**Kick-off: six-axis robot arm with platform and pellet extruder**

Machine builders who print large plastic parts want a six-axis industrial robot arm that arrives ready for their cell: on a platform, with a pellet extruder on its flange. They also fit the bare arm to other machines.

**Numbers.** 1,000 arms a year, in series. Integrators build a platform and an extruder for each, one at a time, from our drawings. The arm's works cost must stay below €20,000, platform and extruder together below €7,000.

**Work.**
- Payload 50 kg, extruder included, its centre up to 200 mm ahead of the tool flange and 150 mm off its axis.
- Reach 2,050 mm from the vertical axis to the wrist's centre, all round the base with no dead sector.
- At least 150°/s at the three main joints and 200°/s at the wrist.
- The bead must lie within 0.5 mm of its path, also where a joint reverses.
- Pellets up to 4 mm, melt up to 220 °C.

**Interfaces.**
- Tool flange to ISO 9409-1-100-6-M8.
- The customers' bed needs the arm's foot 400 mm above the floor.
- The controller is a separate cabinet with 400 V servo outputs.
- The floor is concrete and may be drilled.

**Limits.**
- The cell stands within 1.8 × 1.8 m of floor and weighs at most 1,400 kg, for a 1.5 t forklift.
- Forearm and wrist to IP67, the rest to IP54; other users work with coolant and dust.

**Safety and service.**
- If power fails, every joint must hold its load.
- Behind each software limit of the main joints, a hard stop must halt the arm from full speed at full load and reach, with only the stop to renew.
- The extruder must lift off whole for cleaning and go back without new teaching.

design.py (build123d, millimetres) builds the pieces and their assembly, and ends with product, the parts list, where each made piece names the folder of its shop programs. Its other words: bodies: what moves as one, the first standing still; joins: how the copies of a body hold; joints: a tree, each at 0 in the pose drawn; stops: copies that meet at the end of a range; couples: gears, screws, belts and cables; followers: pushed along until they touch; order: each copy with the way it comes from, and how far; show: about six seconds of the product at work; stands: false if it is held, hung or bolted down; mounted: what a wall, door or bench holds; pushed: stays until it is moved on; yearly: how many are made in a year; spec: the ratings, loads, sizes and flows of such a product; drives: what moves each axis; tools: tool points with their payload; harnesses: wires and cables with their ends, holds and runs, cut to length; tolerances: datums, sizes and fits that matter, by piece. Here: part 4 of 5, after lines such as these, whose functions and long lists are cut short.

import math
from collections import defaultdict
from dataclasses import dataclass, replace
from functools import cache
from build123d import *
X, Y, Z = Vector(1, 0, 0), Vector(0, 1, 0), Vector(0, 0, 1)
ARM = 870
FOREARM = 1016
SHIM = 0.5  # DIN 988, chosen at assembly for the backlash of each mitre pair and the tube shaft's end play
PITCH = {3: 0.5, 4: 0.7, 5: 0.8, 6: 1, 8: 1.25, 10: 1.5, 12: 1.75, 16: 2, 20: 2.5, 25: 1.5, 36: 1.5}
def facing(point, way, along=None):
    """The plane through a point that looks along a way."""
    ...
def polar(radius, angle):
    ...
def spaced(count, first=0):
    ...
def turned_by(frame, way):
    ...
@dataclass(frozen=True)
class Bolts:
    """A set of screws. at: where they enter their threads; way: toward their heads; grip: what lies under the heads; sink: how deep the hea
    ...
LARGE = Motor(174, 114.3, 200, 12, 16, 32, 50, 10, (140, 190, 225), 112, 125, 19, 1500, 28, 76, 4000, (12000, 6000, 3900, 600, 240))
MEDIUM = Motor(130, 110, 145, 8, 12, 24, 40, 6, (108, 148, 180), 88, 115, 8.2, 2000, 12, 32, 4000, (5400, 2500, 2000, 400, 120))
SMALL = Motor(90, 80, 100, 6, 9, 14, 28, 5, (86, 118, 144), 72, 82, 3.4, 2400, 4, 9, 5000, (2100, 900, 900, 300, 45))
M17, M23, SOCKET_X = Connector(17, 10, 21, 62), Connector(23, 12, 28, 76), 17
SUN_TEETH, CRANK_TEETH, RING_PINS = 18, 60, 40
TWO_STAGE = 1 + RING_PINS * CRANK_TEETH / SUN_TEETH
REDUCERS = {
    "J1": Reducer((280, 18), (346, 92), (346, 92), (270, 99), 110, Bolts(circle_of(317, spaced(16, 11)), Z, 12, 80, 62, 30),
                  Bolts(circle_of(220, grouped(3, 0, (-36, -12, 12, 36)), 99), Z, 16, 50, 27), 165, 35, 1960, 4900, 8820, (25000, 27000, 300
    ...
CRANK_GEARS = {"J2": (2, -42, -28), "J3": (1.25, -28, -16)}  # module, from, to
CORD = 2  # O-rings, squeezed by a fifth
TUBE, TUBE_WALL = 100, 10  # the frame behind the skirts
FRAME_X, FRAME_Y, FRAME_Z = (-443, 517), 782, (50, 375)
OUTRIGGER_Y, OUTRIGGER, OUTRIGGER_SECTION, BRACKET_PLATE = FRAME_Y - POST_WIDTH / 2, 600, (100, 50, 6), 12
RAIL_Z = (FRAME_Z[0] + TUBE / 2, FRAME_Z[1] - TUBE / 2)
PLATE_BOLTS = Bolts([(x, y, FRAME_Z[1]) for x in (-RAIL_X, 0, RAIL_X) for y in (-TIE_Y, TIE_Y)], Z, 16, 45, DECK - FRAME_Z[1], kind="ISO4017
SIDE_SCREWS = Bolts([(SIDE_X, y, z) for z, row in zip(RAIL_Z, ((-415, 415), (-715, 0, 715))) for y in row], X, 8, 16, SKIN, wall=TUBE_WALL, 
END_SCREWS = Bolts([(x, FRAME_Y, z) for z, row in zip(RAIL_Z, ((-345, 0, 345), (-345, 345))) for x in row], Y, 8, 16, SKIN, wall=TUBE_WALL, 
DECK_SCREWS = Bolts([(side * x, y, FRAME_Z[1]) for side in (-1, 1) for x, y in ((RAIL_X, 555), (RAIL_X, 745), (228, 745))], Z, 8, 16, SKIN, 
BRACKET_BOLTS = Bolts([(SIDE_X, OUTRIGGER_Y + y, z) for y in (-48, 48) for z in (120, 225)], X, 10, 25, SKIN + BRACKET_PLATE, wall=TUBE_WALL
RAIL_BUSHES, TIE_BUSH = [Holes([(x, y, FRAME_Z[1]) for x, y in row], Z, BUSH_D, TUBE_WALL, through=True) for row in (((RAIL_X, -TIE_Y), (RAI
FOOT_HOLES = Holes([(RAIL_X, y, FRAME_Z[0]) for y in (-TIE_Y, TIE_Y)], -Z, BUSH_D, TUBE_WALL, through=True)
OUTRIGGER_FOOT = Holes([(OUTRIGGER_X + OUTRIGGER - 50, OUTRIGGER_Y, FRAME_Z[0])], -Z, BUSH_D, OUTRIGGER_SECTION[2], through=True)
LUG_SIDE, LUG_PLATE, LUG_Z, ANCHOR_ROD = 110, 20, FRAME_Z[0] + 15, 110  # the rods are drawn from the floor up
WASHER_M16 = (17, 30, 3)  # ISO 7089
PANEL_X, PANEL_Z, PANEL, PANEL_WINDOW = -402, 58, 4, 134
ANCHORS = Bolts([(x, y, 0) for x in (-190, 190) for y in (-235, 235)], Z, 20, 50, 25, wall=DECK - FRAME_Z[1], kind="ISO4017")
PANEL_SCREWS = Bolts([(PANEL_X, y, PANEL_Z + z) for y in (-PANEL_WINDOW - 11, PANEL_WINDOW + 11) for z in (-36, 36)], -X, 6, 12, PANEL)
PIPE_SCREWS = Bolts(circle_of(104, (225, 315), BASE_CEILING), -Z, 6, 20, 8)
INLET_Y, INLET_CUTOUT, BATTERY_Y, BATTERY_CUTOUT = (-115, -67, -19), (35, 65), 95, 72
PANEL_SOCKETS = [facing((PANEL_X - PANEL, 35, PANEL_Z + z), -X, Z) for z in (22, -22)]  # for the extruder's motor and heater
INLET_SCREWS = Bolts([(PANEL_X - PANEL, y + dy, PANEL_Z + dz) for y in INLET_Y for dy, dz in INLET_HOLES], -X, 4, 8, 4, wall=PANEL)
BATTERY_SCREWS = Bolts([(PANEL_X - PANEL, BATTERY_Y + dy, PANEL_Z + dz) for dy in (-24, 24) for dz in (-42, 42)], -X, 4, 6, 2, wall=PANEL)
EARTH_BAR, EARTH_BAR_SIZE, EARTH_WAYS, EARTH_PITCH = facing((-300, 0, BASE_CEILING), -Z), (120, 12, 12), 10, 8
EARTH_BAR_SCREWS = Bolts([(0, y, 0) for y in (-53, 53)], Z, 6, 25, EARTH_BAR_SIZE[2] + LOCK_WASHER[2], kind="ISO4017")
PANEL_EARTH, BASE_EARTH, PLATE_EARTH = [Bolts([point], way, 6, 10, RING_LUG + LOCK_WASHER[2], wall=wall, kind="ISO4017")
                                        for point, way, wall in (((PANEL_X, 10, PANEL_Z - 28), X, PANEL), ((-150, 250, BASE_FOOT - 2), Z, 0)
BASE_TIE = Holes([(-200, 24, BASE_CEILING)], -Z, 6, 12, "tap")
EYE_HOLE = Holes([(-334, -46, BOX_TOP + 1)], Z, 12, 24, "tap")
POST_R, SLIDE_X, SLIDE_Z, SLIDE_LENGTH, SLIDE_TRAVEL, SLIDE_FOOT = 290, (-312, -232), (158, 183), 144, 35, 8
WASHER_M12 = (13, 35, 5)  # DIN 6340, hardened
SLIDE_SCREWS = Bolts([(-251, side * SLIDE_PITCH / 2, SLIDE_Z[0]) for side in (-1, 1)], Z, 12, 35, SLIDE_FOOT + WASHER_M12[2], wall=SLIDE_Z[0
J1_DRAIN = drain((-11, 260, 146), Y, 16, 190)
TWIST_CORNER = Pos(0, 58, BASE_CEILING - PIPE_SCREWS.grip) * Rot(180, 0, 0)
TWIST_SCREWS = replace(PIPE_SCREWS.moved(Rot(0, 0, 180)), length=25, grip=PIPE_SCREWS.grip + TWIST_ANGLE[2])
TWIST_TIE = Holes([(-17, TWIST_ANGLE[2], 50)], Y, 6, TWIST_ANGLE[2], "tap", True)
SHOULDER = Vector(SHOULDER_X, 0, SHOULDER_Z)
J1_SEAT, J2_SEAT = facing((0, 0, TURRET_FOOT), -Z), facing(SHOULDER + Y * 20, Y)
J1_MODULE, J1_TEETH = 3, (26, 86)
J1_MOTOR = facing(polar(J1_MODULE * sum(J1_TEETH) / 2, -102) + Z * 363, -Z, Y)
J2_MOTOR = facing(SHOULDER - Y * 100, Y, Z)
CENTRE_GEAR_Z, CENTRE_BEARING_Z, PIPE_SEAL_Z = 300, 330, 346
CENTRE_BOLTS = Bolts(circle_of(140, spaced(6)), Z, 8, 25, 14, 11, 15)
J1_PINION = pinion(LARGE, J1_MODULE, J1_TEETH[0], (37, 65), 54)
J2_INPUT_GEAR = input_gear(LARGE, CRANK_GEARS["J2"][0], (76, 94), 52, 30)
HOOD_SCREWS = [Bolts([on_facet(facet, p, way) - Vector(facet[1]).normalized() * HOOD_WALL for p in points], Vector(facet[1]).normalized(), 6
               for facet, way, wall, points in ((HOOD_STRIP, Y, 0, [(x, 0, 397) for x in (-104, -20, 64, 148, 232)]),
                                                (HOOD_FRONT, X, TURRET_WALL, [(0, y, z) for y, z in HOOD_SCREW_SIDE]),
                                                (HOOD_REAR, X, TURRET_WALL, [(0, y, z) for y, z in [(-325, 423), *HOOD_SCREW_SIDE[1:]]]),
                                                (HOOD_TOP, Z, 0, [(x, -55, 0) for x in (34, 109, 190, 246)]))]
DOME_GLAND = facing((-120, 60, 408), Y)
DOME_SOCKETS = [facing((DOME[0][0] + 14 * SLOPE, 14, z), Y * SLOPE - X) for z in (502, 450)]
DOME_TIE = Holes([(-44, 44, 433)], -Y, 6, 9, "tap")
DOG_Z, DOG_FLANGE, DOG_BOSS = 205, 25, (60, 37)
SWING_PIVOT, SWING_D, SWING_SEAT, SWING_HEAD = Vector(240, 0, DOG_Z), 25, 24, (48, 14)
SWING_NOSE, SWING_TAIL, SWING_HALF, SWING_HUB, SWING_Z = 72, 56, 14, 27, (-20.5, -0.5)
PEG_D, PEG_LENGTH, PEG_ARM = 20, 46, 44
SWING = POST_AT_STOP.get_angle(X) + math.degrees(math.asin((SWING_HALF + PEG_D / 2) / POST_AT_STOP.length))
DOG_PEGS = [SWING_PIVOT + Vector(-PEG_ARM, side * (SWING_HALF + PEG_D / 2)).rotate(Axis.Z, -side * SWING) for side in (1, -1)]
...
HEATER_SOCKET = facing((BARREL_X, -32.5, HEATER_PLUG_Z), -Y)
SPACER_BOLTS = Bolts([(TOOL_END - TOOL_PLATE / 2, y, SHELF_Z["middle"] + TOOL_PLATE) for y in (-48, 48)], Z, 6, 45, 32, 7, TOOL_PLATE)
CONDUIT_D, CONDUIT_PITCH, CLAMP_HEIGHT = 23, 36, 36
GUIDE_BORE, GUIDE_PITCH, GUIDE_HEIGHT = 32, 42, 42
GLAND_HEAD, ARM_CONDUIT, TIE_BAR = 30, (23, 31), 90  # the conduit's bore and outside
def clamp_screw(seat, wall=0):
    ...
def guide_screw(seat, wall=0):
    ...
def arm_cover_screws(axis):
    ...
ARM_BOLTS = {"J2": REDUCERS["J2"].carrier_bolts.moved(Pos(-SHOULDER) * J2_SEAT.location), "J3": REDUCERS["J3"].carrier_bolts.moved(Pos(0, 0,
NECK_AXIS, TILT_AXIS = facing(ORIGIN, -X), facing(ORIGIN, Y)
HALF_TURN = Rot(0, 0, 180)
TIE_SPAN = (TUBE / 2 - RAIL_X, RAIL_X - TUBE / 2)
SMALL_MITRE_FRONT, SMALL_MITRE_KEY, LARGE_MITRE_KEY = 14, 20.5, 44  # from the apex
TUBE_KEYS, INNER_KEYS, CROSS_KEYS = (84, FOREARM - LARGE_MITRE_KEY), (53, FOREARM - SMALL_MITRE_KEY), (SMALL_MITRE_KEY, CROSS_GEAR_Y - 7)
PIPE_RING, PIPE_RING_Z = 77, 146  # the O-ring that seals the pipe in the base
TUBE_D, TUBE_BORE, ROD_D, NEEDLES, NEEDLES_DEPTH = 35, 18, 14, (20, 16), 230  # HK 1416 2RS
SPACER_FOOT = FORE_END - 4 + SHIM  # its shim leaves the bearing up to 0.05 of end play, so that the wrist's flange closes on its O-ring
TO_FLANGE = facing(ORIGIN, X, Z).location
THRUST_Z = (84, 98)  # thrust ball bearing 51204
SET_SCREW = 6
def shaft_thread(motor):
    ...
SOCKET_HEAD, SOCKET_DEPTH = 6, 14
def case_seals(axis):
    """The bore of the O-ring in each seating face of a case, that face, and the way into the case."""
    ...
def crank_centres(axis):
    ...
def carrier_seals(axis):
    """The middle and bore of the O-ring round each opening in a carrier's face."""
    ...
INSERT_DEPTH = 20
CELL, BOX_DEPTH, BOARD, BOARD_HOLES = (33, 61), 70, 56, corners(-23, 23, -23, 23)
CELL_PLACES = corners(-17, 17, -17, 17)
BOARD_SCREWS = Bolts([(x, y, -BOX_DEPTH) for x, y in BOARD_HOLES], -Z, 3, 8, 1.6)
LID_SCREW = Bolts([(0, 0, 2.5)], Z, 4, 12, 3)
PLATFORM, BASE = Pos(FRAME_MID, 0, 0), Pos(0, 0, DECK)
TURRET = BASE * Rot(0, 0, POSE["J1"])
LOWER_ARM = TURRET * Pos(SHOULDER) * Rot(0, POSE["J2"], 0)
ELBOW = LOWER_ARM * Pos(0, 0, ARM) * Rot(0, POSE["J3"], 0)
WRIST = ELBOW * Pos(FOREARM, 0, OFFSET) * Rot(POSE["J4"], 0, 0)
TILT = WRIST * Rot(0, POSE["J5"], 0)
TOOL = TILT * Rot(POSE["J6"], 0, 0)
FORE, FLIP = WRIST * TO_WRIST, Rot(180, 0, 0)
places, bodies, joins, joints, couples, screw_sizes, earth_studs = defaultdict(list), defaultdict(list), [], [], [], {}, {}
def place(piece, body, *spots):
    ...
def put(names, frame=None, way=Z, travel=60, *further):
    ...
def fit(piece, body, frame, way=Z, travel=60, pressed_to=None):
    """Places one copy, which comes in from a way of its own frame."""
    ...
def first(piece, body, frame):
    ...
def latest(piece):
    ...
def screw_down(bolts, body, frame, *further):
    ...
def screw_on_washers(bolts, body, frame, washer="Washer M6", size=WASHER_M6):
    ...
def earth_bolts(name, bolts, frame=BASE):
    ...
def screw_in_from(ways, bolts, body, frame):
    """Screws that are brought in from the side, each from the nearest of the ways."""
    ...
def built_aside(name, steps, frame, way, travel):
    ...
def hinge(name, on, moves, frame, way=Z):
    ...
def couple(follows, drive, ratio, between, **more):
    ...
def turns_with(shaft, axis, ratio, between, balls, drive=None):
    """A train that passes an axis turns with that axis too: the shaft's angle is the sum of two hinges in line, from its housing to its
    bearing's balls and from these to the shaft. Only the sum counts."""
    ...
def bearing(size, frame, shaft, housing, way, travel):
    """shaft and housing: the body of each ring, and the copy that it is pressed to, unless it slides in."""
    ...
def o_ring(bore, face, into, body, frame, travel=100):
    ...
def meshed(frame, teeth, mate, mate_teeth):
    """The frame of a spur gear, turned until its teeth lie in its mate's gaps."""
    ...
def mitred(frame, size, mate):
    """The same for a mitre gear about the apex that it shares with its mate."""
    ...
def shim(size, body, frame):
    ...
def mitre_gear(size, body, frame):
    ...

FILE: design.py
def reducer(axis, frame, case, carrier, inputs):
    """A reducer on the bench with its O-rings. inputs: the body and frame of its input shaft, or of each crank gear."""
    names = place(f"{axis} reducer case", case, frame) + place(f"{axis} reducer carrier", carrier, frame)
    for body, spot in inputs:
        names += place(f"{axis} reducer {'crank gear' if axis in CRANK_GEARS else 'input'}", body, spot)
    return [put(names), *[o_ring(*seal, case, frame) for seal in case_seals(axis)],
            *[o_ring(bore, REDUCERS[axis].carrier[1], -1, carrier, frame * Pos(centre)) for centre, bore in carrier_seals(axis)]]


MOTORS = {"J1": "Large", "J2": "Large", "J3": "Medium", "J4": "Small", "J5": "Small", "J6": "Small"}
MOTOR_SIZES = {"Large": LARGE, "Medium": MEDIUM, "Small": SMALL}
SHAFT_WASHERS = {10: (10.5, 40, 5), 5: (5.3, 20, 1.5)}
motor_parts, rotor_bearings, plugs = {}, {}, {}


def servo(axis, link, frame, seat, rotor, gear_name, gear, lead_way, travel):
    """A motor with its seal and gear, built on the bench, bolted on and plugged in; the leads leave along lead_way."""
    size, body, spot = MOTORS[axis], f"{axis} rotor", frame * seat.location
    motor = MOTOR_SIZES[size]
    motor_parts[axis] = place(f"{size} servo motor stator", link, spot) + place(f"{size} servo motor rotor", body, rotor)
    rotor_bearings[axis] = place(f"{size} servo motor bearing", link, *[spot * Pos(0, 0, z) for z in motor.bearings()])
    connectors, sockets, plugging = {"Power": M23 if motor is LARGE else M17, "Encoder": M17}, [], []
    for (kind, connector), x in zip(connectors.items(), (SOCKET_X, -SOCKET_X)):
        foot, plug = frame * facing(seat.from_local_coords((x, 0, -motor.lengths[2])), -seat.z_dir, lead_way).location, f"{kind} plug M{connector.thread}"
        sockets += place(f"{size} servo motor socket M{connector.thread}", link, foot)
        plugging.insert(0, put(place(plug, link, foot * connector.shoulder.location), foot, X, connector.nose + 1.5, Z * 30))
        joins.append([latest(plug), sockets[-1], "press"])
        plugs[axis, kind] = (sockets[-1], latest(plug), places[plug][-1], connector)
    steps = [put(motor_parts[axis] + rotor_bearings[axis] + place(f"{size} servo motor brake", link, spot) + place(f"{size} servo motor encoder", link, spot) + sockets),
             o_ring(motor.seal, 0, -1, link, spot), fit(gear_name, body, rotor)]
    end = Z * motor.shaft_end
    if axis in CRANK_GEARS:
        grip = gear.face[1] - motor.shaft_end
        steps.append(screw_down(Bolts([end], Z, motor.centre_m, 5 * math.ceil((grip + 2 * motor.centre_m) / 5), grip), body, rotor))
    elif axis in STEADIED:
        steps += [fit("Set screw M4x6", body, rotor * facing((0, motor.shaft / 2 + SET_SCREW, gear.holes[0].at[0][2]), Y).location, Z, 10),
                  bearing("6901", rotor * Pos(0, 0, STEADY_X - MOTOR_WALL[0]), (body, latest(gear_name)), (link, None), Z, 20)]
    else:
        steps += [fit(f"Shaft washer M{motor.centre_m}", body, rotor * Pos(end + Z)),
                  screw_down(Bolts([end], Z, motor.centre_m, {10: 25, 5: 12}[motor.centre_m], 1 + SHAFT_WASHERS[motor.centre_m][2]), body, rotor)]
    hinge(body, link, body, rotor)
    return [*built_aside(f"{axis} motor", steps, spot, -Z, travel), screw_down(motor.bolts(), link, spot * FLIP), *plugging]


def two_stage(axis, link, next_link, seat, rotor, output):
    """A reducer whose three crank gears ride on its carrier, round the motor's input gear."""
    cranks = [(f"{axis} crank {k + 1}", meshed(seat * Pos(centre), CRANK_TEETH, rotor, SUN_TEETH)) for k, centre in enumerate(crank_centres(axis))]
    for k, (body, spot) in enumerate(cranks):
        hinge(body, next_link, body, spot)
        couple(body, axis, RING_PINS if output == "case" else -RING_PINS, [f"{axis} reducer crank gear-{k + 1}", f"{axis} reducer {output}-1"], unit=True)
    couple(f"{axis} rotor", cranks[0][0], -TWO_STAGE / RING_PINS, [f"{axis} input gear-1", f"{axis} reducer crank gear-1"], planet=True)
    return reducer(axis, seat, link, next_link, cranks)


def grease_plugs(body, frame, holes):
    return [fit("Grease plug" if hole.d == 6 else f"Drain plug M{hole.d}", body, frame * facing(hole.at[0], hole.way).offset(-0.5).location, Z, 15) for hole in holes]


def buffers(piece, buffer, seats, body, frame):
    return [step for seat in seats for step in (fit(piece, body, frame * seat.location, Z, 20), screw_down(replace(buffer.screw(seat), sink=buffer.height), body, frame))]


def weld_bushes(tube, holes, frame):
    names = place("Weld bush", "base", *[frame * facing(point, holes.way).location for point in holes.at])
    joins.extend([name, tube, "weld"] for name in names)
    return put(names, frame, holes.way, 30)


def bulkhead(kind, body, spot):
    return put(place(f"{kind} housing", body, spot) + place(f"{kind} insert", body, spot), spot)


def conduit_clamp(body, frame, seat):
    return [fit("Conduit clamp", body, frame * seat.location), screw_down(clamp_screw(seat), body, frame)]


hinge("J1", "base", "turret", TURRET * Pos(J1_SEAT.origin))
hinge("J2", "turret", "lower arm", TURRET * J2_SEAT.location)
hinge("J3", "lower arm", "elbow", ELBOW * J3_SEAT.location)
hinge("J4", "elbow", "forearm", ELBOW * J4_SEAT.location)
hinge("J5", "forearm", "wrist", WRIST * J5_SEAT.location)
hinge("J6", "wrist", "tool", TILT * J6_SEAT.location)

# ---------------------------------------------------------------- platform (fillet welds, MAG)
BOTH_WAYS = (PLATFORM, PLATFORM * HALF_TURN)
RISE = Pos(0, 0, RAIL_Z[1] - RAIL_Z[0])
platform_steps = [
    put(place("Bottom rail", "base", *BOTH_WAYS)), put(place("End tie", "base", *BOTH_WAYS), PLATFORM, Z, 120),
    put(place("Corner post", "base", *[way * Pos(0, y, 0) for way in BOTH_WAYS for y in (0, -2 * OUTRIGGER_Y)]), PLATFORM), put(place("Top rail", "base", *BOTH_WAYS), PLATFORM),
    put(place("End tie", "base", *[RISE * way for way in BOTH_WAYS]) + place("Middle tie", "base", *BOTH_WAYS), PLATFORM, Z, 120),
    *[weld_bushes(f"{tube}-{k}", holes, way) for k, way in enumerate(BOTH_WAYS, 1) for tube, holes in (("Top rail", RAIL_BUSHES), ("Middle tie", TIE_BUSH), ("Bottom rail", FOOT_HOLES))],
    fit("Top plate", "base", PLATFORM), screw_down(PLATE_BOLTS, "base", PLATFORM),
]
joins += [[tie, f"{rail} rail-{k}", "weld"] for k in (1, 2) for rail, ties in (("Bottom", ("End tie-1", "End tie-2")), ("Top", ("End tie-3", "End tie-4", "Middle tie-1", "Middle tie-2")))
          for tie in (*ties, f"Corner post-{2 * k - 1}", f"Corner post-{2 * k}")]
ANCHOR_SPOTS = []
for rail, x in enumerate((1, -1), 1):
    for tie, y in enumerate((1, -1), 1):
        ANCHOR_SPOTS.append(PLATFORM * Pos(x * (TIE_SPAN[1] - LUG_SIDE / 2), y * (FRAME_Y - TUBE - LUG_SIDE / 2), 0))
        platform_steps.append(fit("Anchor lug", "base", ANCHOR_SPOTS[-1], -Z))
        joins += [[latest("Anchor lug"), tube, "weld"] for tube in (f"Bottom rail-{rail}", f"End tie-{tie}")]
for way, skirt in zip(BOTH_WAYS, ("Front skirt", "Rear skirt")):
    platform_steps += [fit(skirt, "base", way, X), screw_down(SIDE_SCREWS, "base", way), fit("End skirt", "base", way, Y), screw_down(END_SCREWS, "base", way)]
FEET = [way * Pos(point[0], point[1], 0) for way in BOTH_WAYS for point in FOOT_HOLES.at]
for k, side in enumerate((PLATFORM, PLATFORM * Pos(0, -2 * OUTRIGGER_Y, 0)), 1):
    platform_steps += [*built_aside(f"outrigger {k}", [first("Bracket plate", "base", side), fit("Outrigger beam", "base", side, X), fit("Gusset", "base", side, Z, 220),
                                                        weld_bushes(f"Outrigger beam-{k}", OUTRIGGER_FOOT, side)], side, X, 60),
                       screw_down(BRACKET_BOLTS, "base", side)]
    joins += [[f"{a}-{k}", f"{b}-{k}", "weld"] for a, b in (("Outrigger beam", "Bracket plate"), ("Gusset", "Bracket plate"), ("Gusset", "Outrigger beam"))]
    FEET.append(side * Pos(*OUTRIGGER_FOOT.at[0][:2], 0))
for k, foot in enumerate(FEET, 1):
    platform_steps += built_aside(f"foot {k}", [first("Levelling foot", "base", foot), fit("Lock nut M16", "base", foot * Pos(0, 0, FRAME_Z[0] - 14.8))], foot, -Z, 45)
anchor_steps = [put(place(piece, "base", *[spot * Pos(0, 0, z) for spot in ANCHOR_SPOTS]), PLATFORM, Z, 520)
                for piece, z in (("Floor anchor", 0), ("Washer M16", LUG_Z + LUG_PLATE), ("Lock nut M16", LUG_Z + LUG_PLATE + WASHER_M16[2]))]
anchor_steps += [step for way in BOTH_WAYS for step in (fit("Deck sheet", "base", way), screw_down(DECK_SCREWS, "base", way))]

# ---------------------------------------------------------------- J1, built on the upturned turret
J1_UNIT, CENTRE, STOP = TURRET * J1_SEAT.location, TURRET * Pos(0, 0, CENTRE_GEAR_Z), TURRET * Pos(SWING_PIVOT)
j1_reducer = reducer("J1", J1_UNIT, "turret", "base", [("centre gear", J1_UNIT)])
places["J1 reducer carrier"] = [BASE * J1_SEAT.location]
pedestal_steps = [
    first("Turret", "turret", TURRET), fit("Lip seal 80x100x10", "turret", TURRET * Pos(0, 0, PIPE_SEAL_Z + 10) * FLIP, Z, 120, "Turret-1"),
    *built_aside("J1 reducer", [*j1_reducer, fit("Centre gear", "centre gear", CENTRE), screw_down(CENTRE_BOLTS, "centre gear", CENTRE),
                                bearing("6820", TURRET * Pos(0, 0, CENTRE_BEARING_Z), ("centre gear", "Centre gear-1"), ("turret", None), Z, 30)], TURRET, -Z, 120),
    screw_down(REDUCERS["J1"].case_bolts, "turret", J1_UNIT), fit("Base", "base", BASE, -Z), screw_down(REDUCERS["J1"].carrier_bolts, "base", BASE * J1_SEAT.location),
    *built_aside("pipe", [first("Cable pipe", "base", BASE), fit(f"O-ring {PIPE_RING}x{CORD}", "base", BASE * Pos(0, 0, PIPE_RING_Z), Z, 230)], BASE, -Z, 380),
    screw_down(PIPE_SCREWS, "base", BASE), fit("Tie bar", "base", BASE * facing(BASE_TIE.at[0], BASE_TIE.way).location),
    fit("Harness bracket", "base", BASE * TWIST_CORNER), screw_down(TWIST_SCREWS, "base", BASE), fit("Tie bar", "base", BASE * TWIST_CORNER * facing(TWIST_TIE.at[0], TWIST_TIE.way).location, Z, 20),
    fit("Earth bar", "base", BASE * EARTH_BAR.location, Z, 140), *earth_bolts("bar", EARTH_BAR_SCREWS, BASE * EARTH_BAR.location), *grease_plugs("base", BASE, [J1_DRAIN]),
    *built_aside("stop post", [first("Stop slide", "base", BASE), fit("Stop peg", "base", BASE * Pos(-POST_R, 0, DOG_Z - PEG_LENGTH), Z, 30, "Stop slide-1")], BASE, Z, 40),
    *screw_on_washers(SLIDE_SCREWS, "base", BASE, "Washer M12", WASHER_M12),
    fit("Eye bolt", "base", BASE * Pos(EYE_HOLE.at[0]), Z, 30), fit("Tie bar", "turret", TURRET * facing(DOME_TIE.at[0], DOME_TIE.way).location, Z, 100),
]
stop_steps = [first("Stop dog", "turret", TURRET), *[fit("Stop peg", "turret", TURRET * Pos(peg + Z * (SWING_Z[0] + 1)), -Z, 30, "Stop dog-1") for peg in DOG_PEGS],
              fit("Stop pin", "swing stop", STOP, Z, 80), fit("Swing stop", "swing stop", STOP, -Z, 40, "Stop pin-1")]
pedestal_steps[1:1] = [*built_aside("J1 stop", stop_steps, TURRET, -Z, 40), screw_down(DOG_BOLTS, "turret", TURRET),
                       *[fit("Dowel 16x32", "turret", TURRET * Pos(point) * Pos(0, 0, -16), -Z, 100, "Stop dog-1") for point in DOG_DOWELS.at]]
hinge("swing stop", "turret", "swing stop", STOP)
joints[-1]["range"] = [-SWING, SWING]
hinge("centre gear", "turret", "centre gear", CENTRE)
couple("centre gear", "J1", -REDUCERS["J1"].ratio, ["J1 reducer input-1", "J1 reducer carrier-1"], unit=True)
couple("J1 rotor", "centre gear", J1_TEETH[1] / J1_TEETH[0], ["J1 pinion-1", "Centre gear-1"])
# The arm is built, wired and tested on a stand that leaves its base open from below, and only then set on the platform.
arm_steps = [
    {"group": "pedestal", "steps": pedestal_steps}, put(["@pedestal"]),
    *[fit("Filter plug", "turret", TURRET * Pos(point), Z, 15) for point in FLOOR_PLUGS],
    *servo("J1", "turret", TURRET, J1_MOTOR, meshed(TURRET * J1_MOTOR.location, J1_TEETH[0], CENTRE, J1_TEETH[1]), "J1 pinion", J1_PINION, polar(1, 145), 330),
    *buffers("Shoulder buffer", SHOULDER_BUFFER, BUFFER_SEATS, "turret", TURRET),
    fit("Label plate", "turret", TURRET, polar(1, sum(LABEL_ANGLES) / 2), 20), *[screw_down(screw, "turret", TURRET) for screw in LABEL_SCREWS],
]

# ---------------------------------------------------------------- J2
J2_UNIT = TURRET * J2_SEAT.location
j2_reducer = two_stage("J2", "turret", "lower arm", LOWER_ARM * Pos(-SHOULDER) * J2_SEAT.location, TURRET * J2_MOTOR.location, "carrier")
places["J2 reducer case"] = [J2_UNIT]
arm_steps += [
    *built_aside("J2 reducer", j2_reducer, J2_UNIT, Z, 250), screw_down(REDUCERS["J2"].case_bolts, "turret", J2_UNIT),
    fit("Lower arm", "lower arm", LOWER_ARM, Y, 250), screw_down(ARM_BOLTS["J2"], "lower arm", LOWER_ARM), *grease_plugs("lower arm", LOWER_ARM, ARM_DRAINS), screw_down(ARM_BLANK, "lower arm", LOWER_ARM),
    *servo("J2", "turret", TURRET, J2_MOTOR, TURRET * J2_MOTOR.location, "J2 input gear", J2_INPUT_GEAR, -X, 400),
]

# ---------------------------------------------------------------- J3, and the drive through the forearm
J3_UNIT, J4_UNIT = ELBOW * J3_SEAT.location, FORE * Pos(0, 0, J4_SEAT.origin.X)
j3_reducer = two_stage("J3", "elbow", "lower arm", LOWER_ARM * Pos(0, 0, ARM) * J3_SEAT.location, ELBOW * J3_MOTOR.location, "case")
j4_reducer = reducer("J4", J4_UNIT, "elbow", "forearm", [("J4 shaft", J4_UNIT)])
places["J3 reducer case"], places["J4 reducer case"] = [J3_UNIT], [ELBOW * J4_SEAT.location]
WHEELS = {axis: FORE * Pos(0, 0, stage[2]) for axis, stage in WRIST_STAGES.items()}
TUBE_COPY, ROD_COPY = ("J5 shaft", "J5 tube shaft-1"), ("J6 shaft", "J6 inner shaft-1")

shaft_steps = [
    first("J5 tube shaft", "J5 shaft", FORE), fit("Needle bearing", "J5 shaft", FORE * Pos(0, 0, TUBE_SHAFT[3] - NEEDLES_DEPTH), Z, 240, TUBE_COPY[1]),
    bearing("6206", WHEELS["J4"], TUBE_COPY, ("J4 shaft", None), -Z, 70),
    fit("Key 8x5x14", "J5 shaft", FORE * Pos(0, 0, TUBE_KEYS[0]), X, 30), fit("J5 gear", "J5 shaft", WHEELS["J5"], -Z), fit("Circlip 30", "J5 shaft", WHEELS["J5"] * FLIP),
    fit("J6 inner shaft", "J6 shaft", FORE, Z, 1000),
    bearing("6901", FORE * Pos(0, 0, TUBE_SHAFT[0]), ROD_COPY, ("J5 shaft", None), -Z, 40), bearing("6901", FORE * Pos(0, 0, INNER_SHAFT[2]), ROD_COPY, TUBE_COPY, Z, 40),
    fit("Key 4x4x12", "J6 shaft", FORE * Pos(0, 0, INNER_KEYS[0]), X), fit("J6 gear", "J6 shaft", WHEELS["J6"], -Z), fit("Circlip 12", "J6 shaft", WHEELS["J6"] * FLIP),
]
APEX = FORE * Pos(0, 0, FOREARM) * FLIP
upper_arm_steps = [
    first("Elbow casing", "elbow", ELBOW), *built_aside("J3 reducer", j3_reducer, J3_UNIT, Z, 120), screw_down(REDUCERS["J3"].case_bolts, "elbow", J3_UNIT),
    *built_aside("J4 reducer", [*j4_reducer, fit("J4 gear", "J4 shaft", WHEELS["J4"], -Z), screw_down(J4_GEAR_BOLTS, "J4 shaft", WHEELS["J4"]),
                                *built_aside("drive shafts", shaft_steps, FORE, -Z, 950)], FORE, Z, 180),
    screw_down(REDUCERS["J4"].case_bolts, "elbow", ELBOW * J4_SEAT.location),
    *built_aside("adapter", [first("Forearm adapter", "forearm", FORE), *grease_plugs("forearm", FORE, [J4_DRAIN]), fit("Lip seal 35x50x7", "forearm", FORE * Pos(0, 0, ADAPTER[1] - 6) * FLIP, -Z, 20, "Forearm adapter-1")], FORE, Z, 780),
    screw_down(REDUCERS["J4"].carrier_bolts, "forearm", J4_UNIT), o_ring(ADAPTER_SEAL, ADAPTER[1], -1, "forearm", FORE, 780),
    fit("Forearm", "forearm", FORE, Z, 750), *screw_in_from([polar(100, angle) for angle in spaced(3)], FORE_BOLTS, "forearm", FORE),
    fit("Shim 63", "forearm", FORE * Pos(0, 0, SPACER_FOOT - SHIM), Z, 150), fit("Bearing spacer", "forearm", FORE, Z, 150),
    fit("Dowel 8x20", "forearm", FORE * Pos(WRIST_DOWEL.at[0] - Z * 10), Z, 20, "Forearm-1"),
    bearing("6206", FORE * Pos(0, 0, TUBE_SHAFT[2]), TUBE_COPY, ("forearm", None), Z, 70), shim("large", "J5 shaft", APEX), shim("small", "J6 shaft", APEX),
    fit("Key 8x5x14", "J5 shaft", FORE * Pos(0, 0, TUBE_KEYS[1]), X), *mitre_gear("large", "J5 shaft", APEX),
    put(place("Key 4x4x12", "J6 shaft", FORE * Pos(0, 0, INNER_KEYS[1])), FORE, X, 4, Z * 30),
    fit("Small mitre gear", "J6 shaft", APEX, -Z, 40), fit("Circlip 12", "J6 shaft", FORE * Pos(0, 0, FOREARM - SMALL_MITRE_FRONT)),
]

# ---------------------------------------------------------------- J5 and J6
J5_INPUT = mitred(WRIST * TILT_AXIS.location * FLIP, "large", APEX)
CROSS = [mitred(WRIST * TILT_AXIS.location, "small", APEX)]
CROSS.append(meshed(TILT * Pos(CROSS_X, 0, 0) * TILT_AXIS.location, CROSS_TEETH, CROSS[0], CROSS_TEETH))
J6_INPUT = mitred(TILT * facing((CROSS_X, 0, 0), X).location, "small", CROSS[1])
wrist_steps = [first("Wrist body", "forearm", WRIST), *grease_plugs("forearm", WRIST, WRIST_GREASE), fit("Tilt housing", "wrist", TILT, X, 160), *grease_plugs("wrist", TILT, HOUSING_GREASE)]
for k, (shaft, link, seat) in enumerate(zip(CROSS, ("forearm", "wrist"), (WRIST, TILT * Pos(CROSS_X, 0, 0))), 1):
    body, seat = f"cross shaft {k}", seat * TILT_AXIS.location
    wrist_steps += [
        *built_aside(body, [first("Cross shaft", body, shaft), bearing("3302", shaft * Pos(0, 0, MITRES["small"][4]), (body, f"Cross shaft-{k}"), (link, None), -Z, 50),
                            shim("small", body, shaft), fit("Key 4x4x12", body, shaft * Pos(0, 0, CROSS_KEYS[0]), X, 30), *mitre_gear("small", body, shaft)], shaft, Z, 90),
        *built_aside(f"retainer {k}", [first("Bearing retainer", link, seat), fit("Lip seal 20x35x7", link, seat * Pos(0, 0, SEAL_Y), Z, 20, f"Bearing retainer-{k}")], seat, Z, 60),
        screw_down(RETAINER_SCREWS, link, seat),
    ]
    hinge(body, link, body, shaft * Pos(0, 0, MITRES["small"][4]))
wrist_steps.append(fit("Lip seal 60x80x8", "wrist", TILT * TILT_AXIS.offset(SEAL_Y).location, Z, 60, "Tilt housing-1"))
for k, shaft in enumerate(CROSS, 1):
    wrist_steps += [fit("Key 4x4x12", f"cross shaft {k}", shaft * Pos(0, 0, CROSS_KEYS[1]), X, 12), fit("Cross gear", f"cross shaft {k}", shaft * Pos(0, 0, CROSS_GEAR_Y) * FLIP, -Z),
                    fit("Circlip 12", f"cross shaft {k}", shaft * Pos(0, 0, CROSS_GEAR_Y))]
J5_UNIT, J6_UNIT = TILT * J5_SEAT.location, TILT * J6_SEAT.location
j5_reducer = reducer("J5", J5_UNIT, "wrist", "forearm", [("J5 input", J5_INPUT * FLIP * Pos(0, 0, J5_SEAT.origin.Y))])
places["J5 reducer carrier"] = [WRIST * J5_SEAT.location]
wrist_steps += [
    fit("Gear case gasket", "wrist", TILT, Y), fit("Gear case cover", "wrist", TILT, Y), screw_down(COVER_SCREWS, "wrist", TILT),
    fit("Clamp strap", "wrist", TILT, Y), screw_down(STRAP_SCREWS, "wrist", TILT),
    *built_aside("J5 reducer", [*j5_reducer, *mitre_gear("large", "J5 input", J5_INPUT)], J5_UNIT, -Z, 80),
    screw_down(REDUCERS["J5"].carrier_bolts, "forearm", WRIST * J5_SEAT.location), fit("Wrist cap", "wrist", J5_UNIT, -Z), screw_down(REDUCERS["J5"].case_bolts, "wrist", J5_UNIT),
    *built_aside("J6 reducer", [*reducer("J6", J6_UNIT, "wrist", "tool", [("J6 input", J6_INPUT * Pos(0, 0, J6_SEAT.origin.X - CROSS_X))]), *mitre_gear("small", "J6 input", J6_INPUT)], J6_UNIT, Z, 70),
    screw_down(REDUCERS["J6"].case_bolts, "wrist", J6_UNIT), fit("Tool flange", "tool", TOOL * TO_FLANGE), screw_down(REDUCERS["J6"].carrier_bolts, "tool", J6_UNIT),
    o_ring(WRIST_SEAL, FORE_END, 1, "forearm", FORE),
]
upper_arm_steps += [*built_aside("wrist", wrist_steps, WRIST, X, 150), *screw_in_from([polar(60, angle) for angle in spaced(4, 45)], WRIST_BOLTS, "forearm", FORE),
                    fit("Tie bar", "elbow", ELBOW * facing(ELBOW_TIE.at[0], ELBOW_TIE.way).location, Z, 150), *buffers("Elbow buffer", ELBOW_BUFFER, ELBOW_STOPS, "elbow", ELBOW)]
arm_steps += [*built_aside("upper arm", upper_arm_steps, ELBOW, -Y, 150), screw_down(ARM_BOLTS["J3"], "lower arm", LOWER_ARM),
              *servo("J3", "elbow", ELBOW, J3_MOTOR, ELBOW * J3_MOTOR.location, "J3 input gear", J3_INPUT_GEAR, -X, 340)]
for axis, lead_way in (("J6", -Z.rotate(Axis.X, 50)), ("J5", -Z.rotate(Axis.X, 10)), ("J4", -Z.rotate(Axis.X, 32))):
    small, large = WRIST_STAGES[axis][:2]
    arm_steps += servo(axis, "elbow", ELBOW, WRIST_MOTORS[axis], meshed(ELBOW * WRIST_MOTORS[axis].location, small, WHEELS[axis], large), f"{axis} pinion", WRIST_PINIONS[axis], lead_way, 320)
    hinge(f"{axis} shaft", "elbow" if axis == "J4" else "forearm", f"{axis} shaft", WHEELS[axis])
    couple(f"{axis} rotor", f"{axis} shaft", -large / small, [f"{axis} pinion-1", f"{axis} gear-1"])
hinge("J5 input", "wrist", "J5 input", J5_INPUT)
hinge("J6 input", "wrist", "J6 input", J6_INPUT)
for axis, shaft in (("J4", "J4 shaft"), ("J5", "J5 input"), ("J6", "J6 input")):
    couple(shaft, axis, -REDUCERS[axis].ratio, [f"{axis} reducer input-1", f"{axis} reducer carrier-1"], unit=True)
couple("J5 shaft", "J5 input", 1 + 1 / REDUCERS["J5"].ratio, ["Large mitre gear-1", "Large mitre gear-2"], planet=True)
couple("cross shaft 2", "J6 input", -1, ["Small mitre gear-3", "Small mitre gear-4"])
couple("cross shaft 1", "cross shaft 2", -1, ["Cross gear-1", "Cross gear-2"])
couple("J6 shaft", "cross shaft 1", 1, ["Small mitre gear-1", "Small mitre gear-2"])
turns_with("cross shaft 1", "J5", 1, ["Cross gear-1", "Cross gear-2"], "Bearing 3302 ball ring-1")
turns_with("J6 shaft", "J5", 1, ["Small mitre gear-1", "Small mitre gear-2"], "Bearing 6901 ball ring-2", "cross shaft 1 with J5")
for axis, other, drive in (("J5", "J4", None), ("J6", "J4", None), ("J6", "J5", "J6 shaft with J5")):
    turns_with(f"{axis} rotor", other, -WRIST_STAGES[axis][1] / WRIST_STAGES[axis][0], [f"{axis} pinion-1", f"{axis} gear-1"], rotor_bearings[axis][other == "J5"], drive)

# ---------------------------------------------------------------- connector panel, cable ways and hoods
INLETS = {name: BASE * facing((PANEL_X - PANEL, y, PANEL_Z), -X).location for name, y in zip(("Wrist inlet", "Main inlet", "Signal inlet"), INLET_Y)}
# The extruder's motor and heater have connectors of two sizes, so that neither fits the other: piece, size, poles, and the places on panel and turret.
SOCKETS = {name: (*kind, BASE * panel.location, TURRET * dome.location)
           for name, kind, panel, dome in zip(("extruder", "heater"), (("Motor", M17, 4), ("Heater", M23, 6)), PANEL_SOCKETS, DOME_SOCKETS)}
BATTERY = BASE * facing((PANEL_X - PANEL, BATTERY_Y, PANEL_Z), -X).location
panel_steps = [
    first("Connector panel", "base", BASE), *[bulkhead(name, "base", spot) for name, spot in INLETS.items()], screw_down(INLET_SCREWS, "base", BASE),
    *[bulkhead(f"{piece} socket", "base", spot) for piece, _, _, spot, _ in SOCKETS.values()],
    fit("Battery box", "base", BATTERY, Z, 80), put(place("D cell", "base", *[BATTERY * Pos(x, y, 2.5 - CELL[1]) for x, y in CELL_PLACES]), BATTERY, Z, 70),
    screw_down(BATTERY_SCREWS, "base", BASE), fit("Battery lid", "base", BATTERY), screw_down(LID_SCREW, "base", BATTERY),
    fit("Battery board", "base", BATTERY * Pos(0, 0, -BOX_DEPTH) * FLIP), screw_down(BOARD_SCREWS, "base", BATTERY), *earth_bolts("panel", PANEL_EARTH),
]
GLANDS = [("turret", TURRET * DOME_GLAND.location), *[("lower arm", LOWER_ARM * seat.offset(ARM_COVER).location) for seat, _, _ in ARM_COVERS.values()], ("elbow", ELBOW * ELBOW_GLAND.location)]
arm_steps += [*[bulkhead(f"{piece} socket", "turret", spot) for piece, *_, spot in SOCKETS.values()],
              *built_aside("connector panel", panel_steps, BASE, -X, 100), screw_down(PANEL_SCREWS, "base", BASE)]
for axis, cover in (("J2", "Shoulder hub cover"), ("J3", "Elbow hub cover")):
    arm_steps += [fit(cover, "lower arm", LOWER_ARM, Y), screw_down(arm_cover_screws(axis), "lower arm", LOWER_ARM)]
arm_steps += [
    *[fit("Split gland", body, spot, Z, 15) for body, spot in GLANDS],
    *[fit("Grease nipple", body, frame * facing(hole.at[0], hole.way).location, Z, 10) for body, frame, hole in [*[("turret", TURRET, hole) for hole in TURRET_GREASE], ("elbow", ELBOW, CASING_GREASE), ("elbow", ELBOW, J3_GREASE)]],
    screw_down(J1_VENT, "turret", TURRET),
    fit("Turret hood", "turret", TURRET, -Y, 400), *[step for screws in HOOD_SCREWS for step in screw_on_washers(screws, "turret", TURRET)],
    fit("Elbow hood", "elbow", ELBOW, Z, 230), *[step for screws in ELBOW_HOOD_SCREWS for step in screw_on_washers(screws, "elbow", ELBOW)],
    fit("Filter plug", "elbow", ELBOW * Pos(HOOD_VENT.at[0]) * Pos(0, 0, -13), Z, 15),
    fit("Elbow side plate", "elbow", ELBOW, -Y), screw_down(SIDE_PLATE_SCREWS, "elbow", ELBOW),
    fit("Conduit rail", "elbow", ELBOW), screw_down(RAIL_BOLTS, "elbow", ELBOW),
]
order = [
    {"group": "platform", "steps": platform_steps}, put(["@platform"]), *anchor_steps,
    *built_aside("arm", arm_steps, BASE, Z, 100), *screw_in_from((Y * 300, -Y * 300), ANCHORS, "base", BASE), *earth_bolts("foot", BASE_EARTH), *earth_bolts("plate", PLATE_EARTH),
]

# ---------------------------------------------------------------- extruder (the hopper's seams are TIG welds)
SPINDLE = TOOL * BARREL.location
WORM_WHEEL = SPINDLE * Pos(0, 0, WORM.origin.Z)
extruder_steps = [
    first("Middle shelf", "tool", TOOL), fit("Barrel", "tool", SPINDLE, -Z), screw_down(BARREL_BOLTS, "tool", TOOL),
    *built_aside("lower shelf", [first("Lower shelf", "tool", TOOL), fit("Feed block", "tool", TOOL), screw_down(FEED_SCREWS, "tool", TOOL)], TOOL, -Z, 360), screw_down(SADDLE_SCREWS, "tool", TOOL),
    fit("Band heater", "tool", TOOL, -Z, 240), fit("Nozzle", "tool", SPINDLE * Pos(0, 0, NOZZLE_Z), -Z),
    put(place("Guard spacer", "tool", *[TOOL * Pos(point) for point in GUARD_SCREWS.at]), TOOL, -Z, 280), fit("Barrel guard", "tool", TOOL, -Z, 280), screw_down(GUARD_SCREWS, "tool", TOOL),
    fit("Extruder screw", "extruder screw", SPINDLE, Z, 420),
    put(place("Thrust bearing shaft washer", "extruder screw", SPINDLE * Pos(0, 0, THRUST_Z[0])) + place("Thrust bearing housing washer", "tool", SPINDLE * Pos(0, 0, THRUST_Z[0])), TOOL, Z, 300),
    fit("Shelf spacer", "tool", TOOL),
    *built_aside("upper shelf", [first("Upper shelf", "tool", TOOL), fit("Lantern", "tool", SPINDLE), screw_down(LANTERN_FOOT, "tool", TOOL)], TOOL, Z, 320), screw_down(SPACER_BOLTS, "tool", TOOL),
    fit("Key 6x6x50", "extruder screw", WORM_WHEEL, X),
    put(place("Worm gearbox", "tool", TOOL) + place("Extruder motor", "tool", TOOL) + place("Worm wheel shaft", "extruder screw", WORM_WHEEL), TOOL, Z, 160), screw_down(LANTERN_HEAD, "tool", TOOL),
    fit("Back plate", "tool", TOOL, -X), *[screw_down(bolts, "tool", TOOL) for bolts in SHELF_BOLTS.values()],
]
joins += [["Band heater-1", "Barrel-1", "clamp"], ["Thrust bearing shaft washer-1", "Extruder screw-1", "press"],
          ["Hopper front-1", "Hopper back-1", "weld"], ["Pellet bin-1", "Hopper front-1", "weld"], ["Pellet bin-1", "Hopper back-1", "weld"]]
CLAMPS = [("lower arm", LOWER_ARM, ARM_CLAMP), *[("elbow", ELBOW, seat) for seat in RAIL_CLAMPS], ("forearm", FORE, FORE_CLAMP), ("wrist", TILT, WRIST_CLAMP), ("tool", TOOL, TOOL_CLAMP), ("tool", TOOL, MOTOR_CLAMP)]
GUIDE = FORE * FORE_GUIDE.offset(GUIDE_HEIGHT / 2).location
order += [
    fit("Dowel 8x20", "tool", TOOL * facing(TOOL_DOWEL - X * 10, X).location, Z, 20, "Tool flange-1"), fit("Centring ring", "tool", TOOL * TO_FLANGE, Z, 20),
    fit("Adapter plate", "tool", TOOL, X), screw_down(TOOL_BOLTS, "tool", TOOL), *[fit("Dowel 8x20", "tool", TOOL * facing(point, X).offset(-10).location, Z, 20, "Adapter plate-1") for point in HANG_DOWELS.at],
    *built_aside("extruder", extruder_steps, TOOL, X, 100), *screw_in_from((Y * 100, -Y * 100), HANG_BOLTS, "tool", TOOL),
    *built_aside("hopper", [first("Hopper front", "tool", TOOL), fit("Hopper back", "tool", TOOL, Y, 200), fit("Pellet bin", "tool", TOOL)], TOOL, Y, 100), screw_down(HOPPER_SCREWS, "tool", TOOL),
    put(place("Bin spacer", "tool", *[TOOL * facing(point, Y).location for point in BIN_BOLTS.at]), TOOL, Z, 100), screw_down(BIN_BOLTS, "tool", TOOL, Z * 100),
    fit("Motor conduit plug", "tool", TOOL * TERMINAL_GLAND.location, Z, 20, "Extruder motor-1"), fit("Heater conduit plug", "tool", TOOL * HEATER_SOCKET.location, Z, 30, "Band heater-1"),
    *[fit(f"{piece} conduit plug", "turret", spot * Pos(0, 0, SOCKET_HEAD), Z, 20, f"{piece} socket housing-2") for piece, *_, spot in SOCKETS.values()],
    fit("Clamp bar", "tool", TOOL, -Y), screw_down(BAR_SCREWS, "tool", TOOL, -Y * 150),
    *[step for clamp in CLAMPS for step in conduit_clamp(*clamp)],
    fit("Twin guide", "forearm", GUIDE), screw_down(guide_screw(FORE_GUIDE), "forearm", FORE),
]
hinge("extruder", "tool", "extruder screw", WORM_WHEEL)


# ================================================================ wiring
# The controller stands in a cabinet of its own, and its cables end at the panel in the base. Its stop circuit takes the supply
# off the amplifiers and the brakes, which then close by their springs.
#   servo amplifiers, 400 V 3~: J1 and J2 19 A (52 A for a second); main inlet, 40 A contacts, cores U V W to M23 plugs
#   the same, J3 8.2 A (22 A), J4 to J6 3.4 A (7.7 A); wrist inlet, 16 A contacts, to M17 plugs
#   protective earth: the leading contact of each inlet, each motor's earth core and the panel go to the earth bar in the base; a strap bonds the platform
#   brake outputs, 90 V DC, 0.4 A each; main inlet, 10 A contacts, cores BK+ BK- to each motor's power plug
#   encoder supply, 5 V, 0.15 A each, and the serial line; signal inlet, two screened pairs to each motor's encoder plug
#   backup battery, 6 V, 0.1 mA each; battery board, a screened pair to each encoder plug
#   extruder inverter, 400 V 3~, 0.6 A; M17 sockets in base and turret, first conduit
#   heater controller, 230 V, 3.5 A, and its type K input, on screened thermocouple wire and contacts; M23 sockets, second conduit
# Inside the castings the power cores lie loose in a sleeve, as they twist better so; over J2 and J3 the bundle runs in corrugated conduit.
# Each pair has a 600 V jacket, and its screen's drain wire a contact at both ends. A connector's leading earth contact counts as its last pin.
ends, holds, runs, wires, cables, taken, earth_pins = {}, {}, [], [], [], defaultdict(int), {}


def points(frame, *local):
    return [list((frame * Pos(Vector(point))).position) for point in local]


def leaving(frame, point, way, word="out"):
    return {"at": points(frame, point)[0], word: list(turned_by(frame, Vector(way).normalized()))}


def pin(end, net):
    """An end's earth contact, or its next free one."""
    if net == "PE" and end in earth_pins:
        return str(earth_pins[end])
    taken[end] += 1
    return str(taken[end])


def connector_end(end, on, drawn, family, poles, frame, z, **more):
    """The wires leave the drawn plug or insert at z of its frame."""
    earth_pins[end] = poles
    return {end: {"on": on, "drawn": drawn, "by": f"{family} {poles}", **more, **leaving(frame, Z * z, Z * z)}}


def cores(start, to, size, *rows):
    """rows: net, colour and amps."""
    return [[net, f"{start}.{pin(start, net)}", f"{to}.{pin(to, net)}", f"{size} {colour}", amps] for net, colour, amps in rows]


def cable(start, to, kind, d, *rows):
    return {"kind": kind, "d": d, "from": start, "to": to, "cores": [[net, pin(start, net), pin(to, net), colour, amps] for net, colour, amps in rows]}


def pair(section, amps, plus, minus, screen, use=""):
    """A screened twisted pair; plus and minus: net and colour."""
    return f"2x{section} screened twisted pair PTFE torsion robot cable 600 V{use}", 3, (*plus, amps), (*minus, amps), (screen, "screen", 0)


def phases(name, amps):
    return [(f"{phase}_{name}", colour, amps) for phase, colour in zip("UVW", ("brown", "black", "grey"))]


EARTH = ("PE", "green-yellow", 0)
EXTRUDER_CORES, HEATER_CORES = [*phases("EXT", 0.6), EARTH], [("L", "brown", 3.5), ("N", "blue", 3.5), EARTH]
THERMOCOUPLE = pair(0.22, 0, ("TC+", "green"), ("TC-", "white"), "SCREEN_TC", ", thermocouple type K")
ends["earth bar"] = {"on": "Earth bar-1", "by": "ferrule", "pitch": EARTH_PITCH, "row": [0, 1, 0], **leaving(BASE * EARTH_BAR.location, (0, 0, EARTH_BAR_SIZE[2] / 2), X)}
ends["panel"] = {"on": earth_studs["panel"], "by": "ring M6", "row": [1, 0, 0], **leaving(BASE, PANEL_EARTH.at[0], Z)}
ends["backup"] = {"board": "Battery board-1", "ref": "J2"}
wires += cores("panel", "earth bar", "4 mm2 PTFE flex 600 V", EARTH)
for (name, inlet), (contacts, amps, mm2, earth) in zip(INLETS.items(), ((18, 16, 4, 2.5), (18, 40, 6, 6), (42, 10, 2.5, 2.5))):
    end = name.split()[0].lower()
    ends |= connector_end(end, f"{name} housing-1", f"{name} insert-1", "heavy-duty", contacts + 1, inlet, -INSERT_DEPTH, amps=amps, mm2=mm2, keyed="coding pins")
    wires += cores(end, "earth bar", f"{earth} mm2 PTFE flex 600 V", EARTH)
for name, (piece, connector, poles, *spots) in SOCKETS.items():
    for k, (side, spot) in enumerate(zip(("in", "out"), spots), 1):
        ends |= connector_end(f"{name} {side}", f"{piece} socket housing-{k}", f"{piece} socket insert-{k}", f"M{connector.thread}", poles, spot, -SOCKET_DEPTH)
for axis, size in MOTORS.items():
    for kind, poles in (("Power", 6), ("Encoder", 12)):
        socket, drawn, spot, connector = plugs[axis, kind]
        ends |= connector_end(f"{axis} {kind.lower()}", socket, drawn, f"M{connector.thread}", poles, spot, connector.length, keyed="by its lead's length and a sleeve", fitted_in_place=size != "Large")
    inlet, section = {"Large": ("main", 4), "Medium": ("wrist", 1.5), "Small": ("wrist", 0.75)}[size]
    for start, rows in ((inlet, phases(axis, MOTOR_SIZES[size].amps)), ("earth bar", [EARTH])):
        wires += cores(start, f"{axis} power", f"{section} mm2 PTFE flex 600 V", *rows)
for axis in MOTORS:
    wires += cores("main", f"{axis} power", "0.5 mm2 PTFE flex 600 V", (f"BK+_{axis}", "red", 0.4), (f"BK-_{axis}", "blue", 0.4))
    cables += [cable("signal", f"{axis} encoder", *pair(0.22, 0.15, (f"5V_{axis}", "red"), (f"0V_{axis}", "blue"), f"SCREEN_5V_{axis}")),
               cable("signal", f"{axis} encoder", *pair(0.14, 0.01, (f"SD+_{axis}", "green"), (f"SD-_{axis}", "yellow"), f"SCREEN_SD_{axis}")),
               cable("backup", f"{axis} encoder", *pair(0.14, 0.001, (f"VB_{axis}", "pink"), ("GND", "grey"), "GND"))]
wires += cores("extruder in", "extruder out", "0.75 mm2 PTFE flex 600 V", *EXTRUDER_CORES) + cores("heater in", "heater out", "0.75 mm2 PTFE flex 600 V", *HEATER_CORES)
cables.append(cable("heater in", "heater out", *THERMOCOUPLE))

holds["base"] = {"tie": "Tie bar-1", **leaving(BASE, (-200, 6, 55), X, "along")}
holds["pipe"] = {"tie": "Tie bar-2", **leaving(BASE, (0, 0, 76), Z, "along")}
holds["dome"] = {"tie": "Tie bar-3", **leaving(TURRET, (-28, -8, 440), (-0.5, -0.2, 1), "along")}
holds["elbow"] = {"tie": "Tie bar-4", **leaving(ELBOW, (-50, 66, 157), -X, "along")}
for k, ((_, gland), way) in enumerate(zip(GLANDS, (1, -1, 1, -1)), 1):
    holds[f"gland {k}"] = {"by": f"Split gland-{k}", "after": f"Split gland-{k}", **leaving(gland, Z * 12, Z * way, "along")}

runs += [
    # The panel's leads lie in slack bights, so that it comes 200 mm off with its battery board clear of the casting.
    *[{"via": [name, length, *points(BASE, *way), "base"], "cover": "ties"} for name, length, way in (
        ("wrist", 425, ((-320, -115, 40), (-235, -125, 22), (-200, -85, 20), (-250, -55, 22), (-280, -22, 40), (-250, 4, 52))),
        ("main", 410, ((-335, -72, 68), (-275, -110, 80), (-220, -95, 80), (-235, -55, 75), (-275, -28, 66), (-250, 4, 57))),
        ("signal", 400, ((-340, -5, 40), (-290, 70, 22), (-235, 105, 20), (-215, 65, 22), (-270, 35, 35), (-250, 8, 52))),
        ("extruder in", 410, ((-340, 38, 100), (-270, 85, 110), (-200, 100, 105), (-200, 60, 100), (-270, 35, 80), (-250, 8, 60))),
        ("heater in", 410, ((-345, 28, 15), (-320, -45, 10), (-275, -95, 8), (-245, -60, 8), (-290, -15, 20), (-255, 6, 48))),
        ("backup", 350, ((-270, 105, 55), (-205, 110, 60), (-200, 65, 62), (-270, 40, 60), (-250, 8, 55))),
        ("panel", 430, ((-390, 8, 85), (-345, -25, 102), (-320, -85, 105), (-290, -70, 100), (-310, -15, 75), (-260, 5, 60))))],
    ["earth bar", 140, "base"],
    {"via": ["base", 245, *points(BASE, (-120, 3, 36), (-50, 0, 20), (-12, 0, 40)), "pipe",
             380, *points(TURRET, (0, 0, 200), (0, 0, 350)), "dome"], "cover": "sleeve"},  # between these two ties it stands on J1's axis and only twists
    *[{"via": ["dome", length, *points(TURRET, *way), name], "cover": "braid"} for name, length, way in (
        ("J1 power", 250, ((-65, -40, 495), (-115, -60, 530), (-136, -76, 580))), ("J1 encoder", 275, ((-70, -45, 495), (-122, -80, 530), (-132, -113, 582))),
        ("J2 power", 590, ((-70, -35, 485), (-135, -80, 480), (-136, -220, 470), (-80, -305, 505), (20, -335, 565))),
        ("J2 encoder", 585, ((-70, -35, 480), (-135, -80, 462), (-136, -220, 445), (-80, -305, 475), (20, -335, 530))),
        ("extruder out", 160, ((-70, 0, 495),)), ("heater out", 150, ((-70, 0, 478),)))],
    {"via": ["dome", 280, *points(TURRET, (-62, -28, 472), (-105, -52, 462), (-122, -35, 418), (-120, 15, 408)), "gland 1"], "cover": "sleeve"},
    {"via": ["gland 1", 690, *points(TURRET, (-122, 230, 410), (-70, 355, 430), (25, 395, 490), (120, 345, 545)), "gland 2"], "cover": f"conduit {ARM_CONDUIT[0]}"},
    {"via": ["gland 2", 1040, *points(LOWER_ARM, (0, 160, 70), (-5, 157, 310), (-12, 176, 590), (0, 184, 800)), "gland 3"], "cover": "sleeve"},
    {"via": ["gland 3", 680, *points(ELBOW, (25, 365, 15), (125, 405, 70), (225, 315, 118), (222, 195, 122)), "gland 4"], "cover": f"conduit {ARM_CONDUIT[0]}"},
    {"via": ["gland 4", 240, *points(ELBOW, CABLE_WAY[1] - X * 12, CABLE_WAY[0]), "elbow"], "cover": "sleeve"},
    *[["elbow", length, f"{axis} {kind}"] for axis, lengths in zip(WRIST_STAGES, ((120, 150), (105, 115), (130, 155))) for kind, length in zip(("power", "encoder"), lengths)],
    {"via": ["elbow", 455, *points(ELBOW, (-130, 50, 110), (-165, -30, 55), (-140, -160, 25)), "J3 power"], "cover": "braid"},
    {"via": ["elbow", 465, *points(ELBOW, (-130, 58, 95), (-165, -30, 30), (-140, -160, -5)), "J3 encoder"], "cover": "braid"},
]
harnesses = [
    {"name": "Battery lead", "after": "Battery board-1", "ends": {"box": {"on": "Battery box-1", "by": "lead", **leaving(BATTERY, (0, -32, 4 - BOX_DEPTH), -Z)}, "board": {"board": "Battery board-1", "ref": "J1"}},
     "runs": [["box", 45, "board"]], "wires": [["+6V", "box.1", "board.1", "AWG24 red", 0.001], ["GND", "box.2", "board.2", "AWG24 black", 0.001]]},
    # It is crimped and tested on the bench, and threaded up from under the open base before panel, hub covers and glands are screwed shut.
    # The leads of J3 to J6 pass conduits and cable way as bare contacts in a pulling sock, and get their plugs' housings in the elbow.
    {"name": "Arm", "after": latest("Heater socket housing"), "ends": ends, "holds": holds, "runs": runs, "wires": wires, "cables": cables},
    {"name": "Earth strap", "after": earth_studs["plate"], "runs": [["foot", 120, "plate"]], "wires": cores("foot", "plate", "10 mm2 flex", EARTH),
     "ends": {end: {"on": earth_studs[end], "by": "ring M6", "row": [0, 0, 1], **leaving(BASE, bolt.at[0], way)} for end, bolt, way in (("foot", BASE_EARTH, Y), ("plate", PLATE_EARTH, -Y))}},
]

# The extruder's two conduits plug in at both ends and run outside, from the turret over the arm to the tool, with slack for the whole range of each joint.
# They pass freely through the guide at the top of the forearm, which spreads their bend as J4 winds up the loop above it.
# Behind the wrist they hang in a U for J5, and from there they arch over to the tool's clamp, which winds them round the J6 reducer
CONDUITS = {  # unit, side, cables, and the free length up to each clamp and from the last
    "extruder": ("Extruder motor-1", 1, [("4x1.5 screened torsion robot cable 600 V", 9, *EXTRUDER_CORES)], (1100, 1160, 136, 1200, 835, 1100, 550, 350)),
    "heater": ("Band heater-1", -1, [("3x0.75 silicone torsion robot cable 600 V", 6.4, *HEATER_CORES), THERMOCOUPLE], (1130, 1210, 164, 1170, 735, 1170, 810)),
}


def conduit_ways(name, side):
    """The points along which each free length of a conduit is led."""
    y = side * CONDUIT_PITCH / 2
    over_j2 = points(TURRET, (y - 290, 50, 440 + y), (y - 360, 160, 440), (y - 310, 230 + y, 520), (-190, 200 + y, 600), (-90, 170 + y, 665), (38, 165 + y, 735))
    over_j3 = points(ELBOW, (-75, 190 + y, -150), (y - 178, 228 + y, -80), (y - 225, 190 + y, 40), (y - 210, 90 + y, 170), (y - 180, 30 + y, 260), (-120, 8 + y, 318))
    over_j4 = points(ELBOW, (150 - y / 2, 22 + y, 330), (200 - y / 2, 135 + y, 325), (240, 270 + y, 280 - y), (305, 285 + y, 205 - y), (335, 175 + y, 195 - y), (340, 60 + 2 * y, 232))
    guided = points(GUIDE, *[(x, side * GUIDE_PITCH / 2, 0) for x in (-30, 0, 30, 120)])
    round_j5 = points(TILT, (92, 14 + y, 214), (-5, 110, 140), (-120, 180, 65), (-160 - y / 2, 195, -32 - y), (-83, 170, -103 - 1.5 * y), (22 + y / 2, 132, -70 - y))
    over_j6 = points(TILT, (60 + y, 131, 85), (92 + y, 180, 300), (128 + y, 160, 440 - y), (160, 50, 500 - y), (150, -70, 470 - y), (118, y - 146, 320))
    on_the_tool = {"extruder": [points(TOOL, (155, -130, -10), (195, -175, -25), (215, -220, 50), (185, -215, 200)), points(TOOL, (185, -160, 420), (265, -140, 495), (338, -132, 480))],
                   "heater": [points(TOOL, (130, -180, -100), (95, -260, -240), (170, -330, -280), (260, -310, -230), (290, -200, -160))]}  # well above the nozzle's tip
    return [over_j2, over_j3, [], [*over_j4, *guided], round_j5, over_j6, *on_the_tool[name]]


def conduit(name, unit, side, inside, lengths):
    (piece, connector, poles, *_), start, plugged, clamped = SOCKETS[name], f"{name} supply", {}, {}
    for n, end, on in ((1, start, f"{piece} socket housing-2"), (0, name, unit)):
        plugged |= connector_end(end, on, f"{piece} conduit plug-{n + 1}", f"M{connector.thread}", poles, places[f"{piece} conduit plug"][n], connector.length)
    plugged[name]["fitted_in_place"] = True  # the tool's plug gets its housing once the conduit is threaded through the guide
    for n, (_, frame, seat) in enumerate(CLAMPS[:len(lengths) - 1], 1):
        bore = (0, (-side if frame is TOOL else side) * CONDUIT_PITCH / 2, CLAMP_HEIGHT / 2)
        clamped[f"{name} clamp {n}"] = {"by": f"Conduit clamp-{n}", **leaving(frame * seat.location, bore, X, "along")}
    way = [step for length, led, hold in zip(lengths, conduit_ways(name, side), [*clamped, name]) for step in (length, *led, hold)]
    return {"name": f"{name.title()} conduit", "ends": plugged, "holds": clamped, "runs": [{"via": [start, *way], "cover": "conduit 17"}], "cables": [cable(start, name, *row) for row in inside]}


harnesses += [conduit(name, *row) for name, row in CONDUITS.items()]

# ================================================================ parts list
YELLOW, GREY, DARK, BLACK = "#ecc914 paint", "#5d6c6e paint", "#45463f paint", "#1b1b1c paint"
STEEL, GEAR_STEEL, SHAFT_STEEL, IRON = "mild steel S235", "case-hardening steel 16MnCr5", "alloy steel 42CrMo4", "ductile iron"
CAST_ALLOY, ALLOY, STAINLESS = "aluminium A356", "aluminium 6061-T6", "stainless steel 304"  # the foundry treats its A356 castings to T6 before they are machined
MADE = [
    (STEEL, GREY, ["Top rail", "Bottom rail", "End tie", "Middle tie", "Corner post", "Outrigger beam", "Top plate", "Deck sheet", "Front skirt", "Rear skirt", "End skirt", "Bracket plate", "Gusset", "Weld bush", "Anchor lug"]),
    ("cast iron", DARK, ["Base"]), (STEEL, DARK, ["Connector panel", "Harness bracket"]), ("structural steel S355", YELLOW, ["Swing stop"]), ("structural steel S355", "blackened steel", ["Stop slide"]),
    (IRON, YELLOW, ["Turret", "Lower arm", "Stop dog"]), (CAST_ALLOY, YELLOW, ["Elbow casing", "Forearm", "Wrist body", "Tilt housing"]),
    ("PC-ABS V0", "#ecc914 plastic", ["Turret hood", "Elbow hood"]),
    (ALLOY, YELLOW, ["Elbow side plate", "Gear case cover", "Shoulder hub cover", "Elbow hub cover", "Forearm adapter"]), (ALLOY, BLACK, ["Wrist cap"]),
    (GEAR_STEEL, "ground steel", ["Centre gear", "J1 pinion", "J2 input gear", "J3 input gear", "J4 pinion", "J5 pinion", "J6 pinion", "J4 gear", "J5 gear", "J6 gear", "Cross gear"]),
    (SHAFT_STEEL, "ground steel", ["J5 tube shaft", "Cross shaft", "Bearing retainer"]), ("hardened shaft steel", "ground steel", ["J6 inner shaft"]),
    ("steel C45", "blackened steel", ["Cable pipe", "Bearing spacer", "Tool flange"]), (SHAFT_STEEL, "blackened steel", ["Stop pin", "Stop peg"]),
    (ALLOY, "aluminium", ["Conduit rail", "Clamp strap", "Adapter plate", "Back plate", "Lower shelf", "Middle shelf", "Upper shelf", "Shelf spacer", "Feed block", "Centring ring", "Lantern"]),
    ("aluminium 6063-T6", "aluminium", ["Barrel guard"]), ("aluminium 6063-T6", "black anodised aluminium", ["Shoulder buffer", "Elbow buffer"]),
    (ALLOY, "black anodised aluminium", ["Clamp bar"]), ("brass C360", "brass", ["Nozzle"]), ("rubber NBR", "black rubber", ["Gear case gasket"]),
    (STAINLESS, "stainless steel", ["Hopper front", "Hopper back", "Label plate"]), (STAINLESS, "#1d4a94 paint", ["Pellet bin"]), ("FR4", "green", ["Battery board"]),
]
pieces = {name: {"folder": name.lower().replace(" ", "_"), "material": material, "finish": finish} for material, finish, names in MADE for name in names}


def buy(name, bought, material, finish, grams, *threads, **more):
    pieces[name] = {"bought": bought, "material": material, "finish": finish, "grams": grams, **({"threads": list(threads)} if threads else {}), **more}


def tapped(holes):
    return [{"male": False, "d": holes.d, "pitch": PITCH[holes.d], "from": list(Vector(point)), "to": list(Vector(point) - holes.way * holes.depth)} for point in holes.at]


def stud(m, z0, z1):
    return {"male": True, "d": m, "pitch": PITCH[m], "from": [0, 0, z0], "to": [0, 0, z1]}


for size, motor in MOTOR_SIZES.items():
    unit = (f"AC servo motor {motor.side} frame, 400 V, {motor.torque * motor.rated_rpm / 9550:.1f} kW at {motor.rated_rpm} rpm, {motor.torque} N m at {motor.amps} A, "
            f"peak {motor.peak} N m, top speed {motor.rpm} rpm, with spring brake and absolute encoder")
    for part, material, finish, grams in zip(("stator", "rotor", "brake", "encoder", "bearing"), ("steel", "steel", "steel", "PBT-GF30", "bearing steel"),
                                             (BLACK, "bright steel", BLACK, "#c0281e plastic", "ground steel"), motor.grams):
        buy(f"{size} servo motor {part}", unit, material, finish, grams, *tapped(shaft_thread(motor)) * (part == "rotor"))
    for connector, grams in ((M17, 35), (M23, 70))[:1 + (motor is LARGE)]:
        buy(f"{size} servo motor socket M{connector.thread}", unit, "zinc", "nickel", grams)
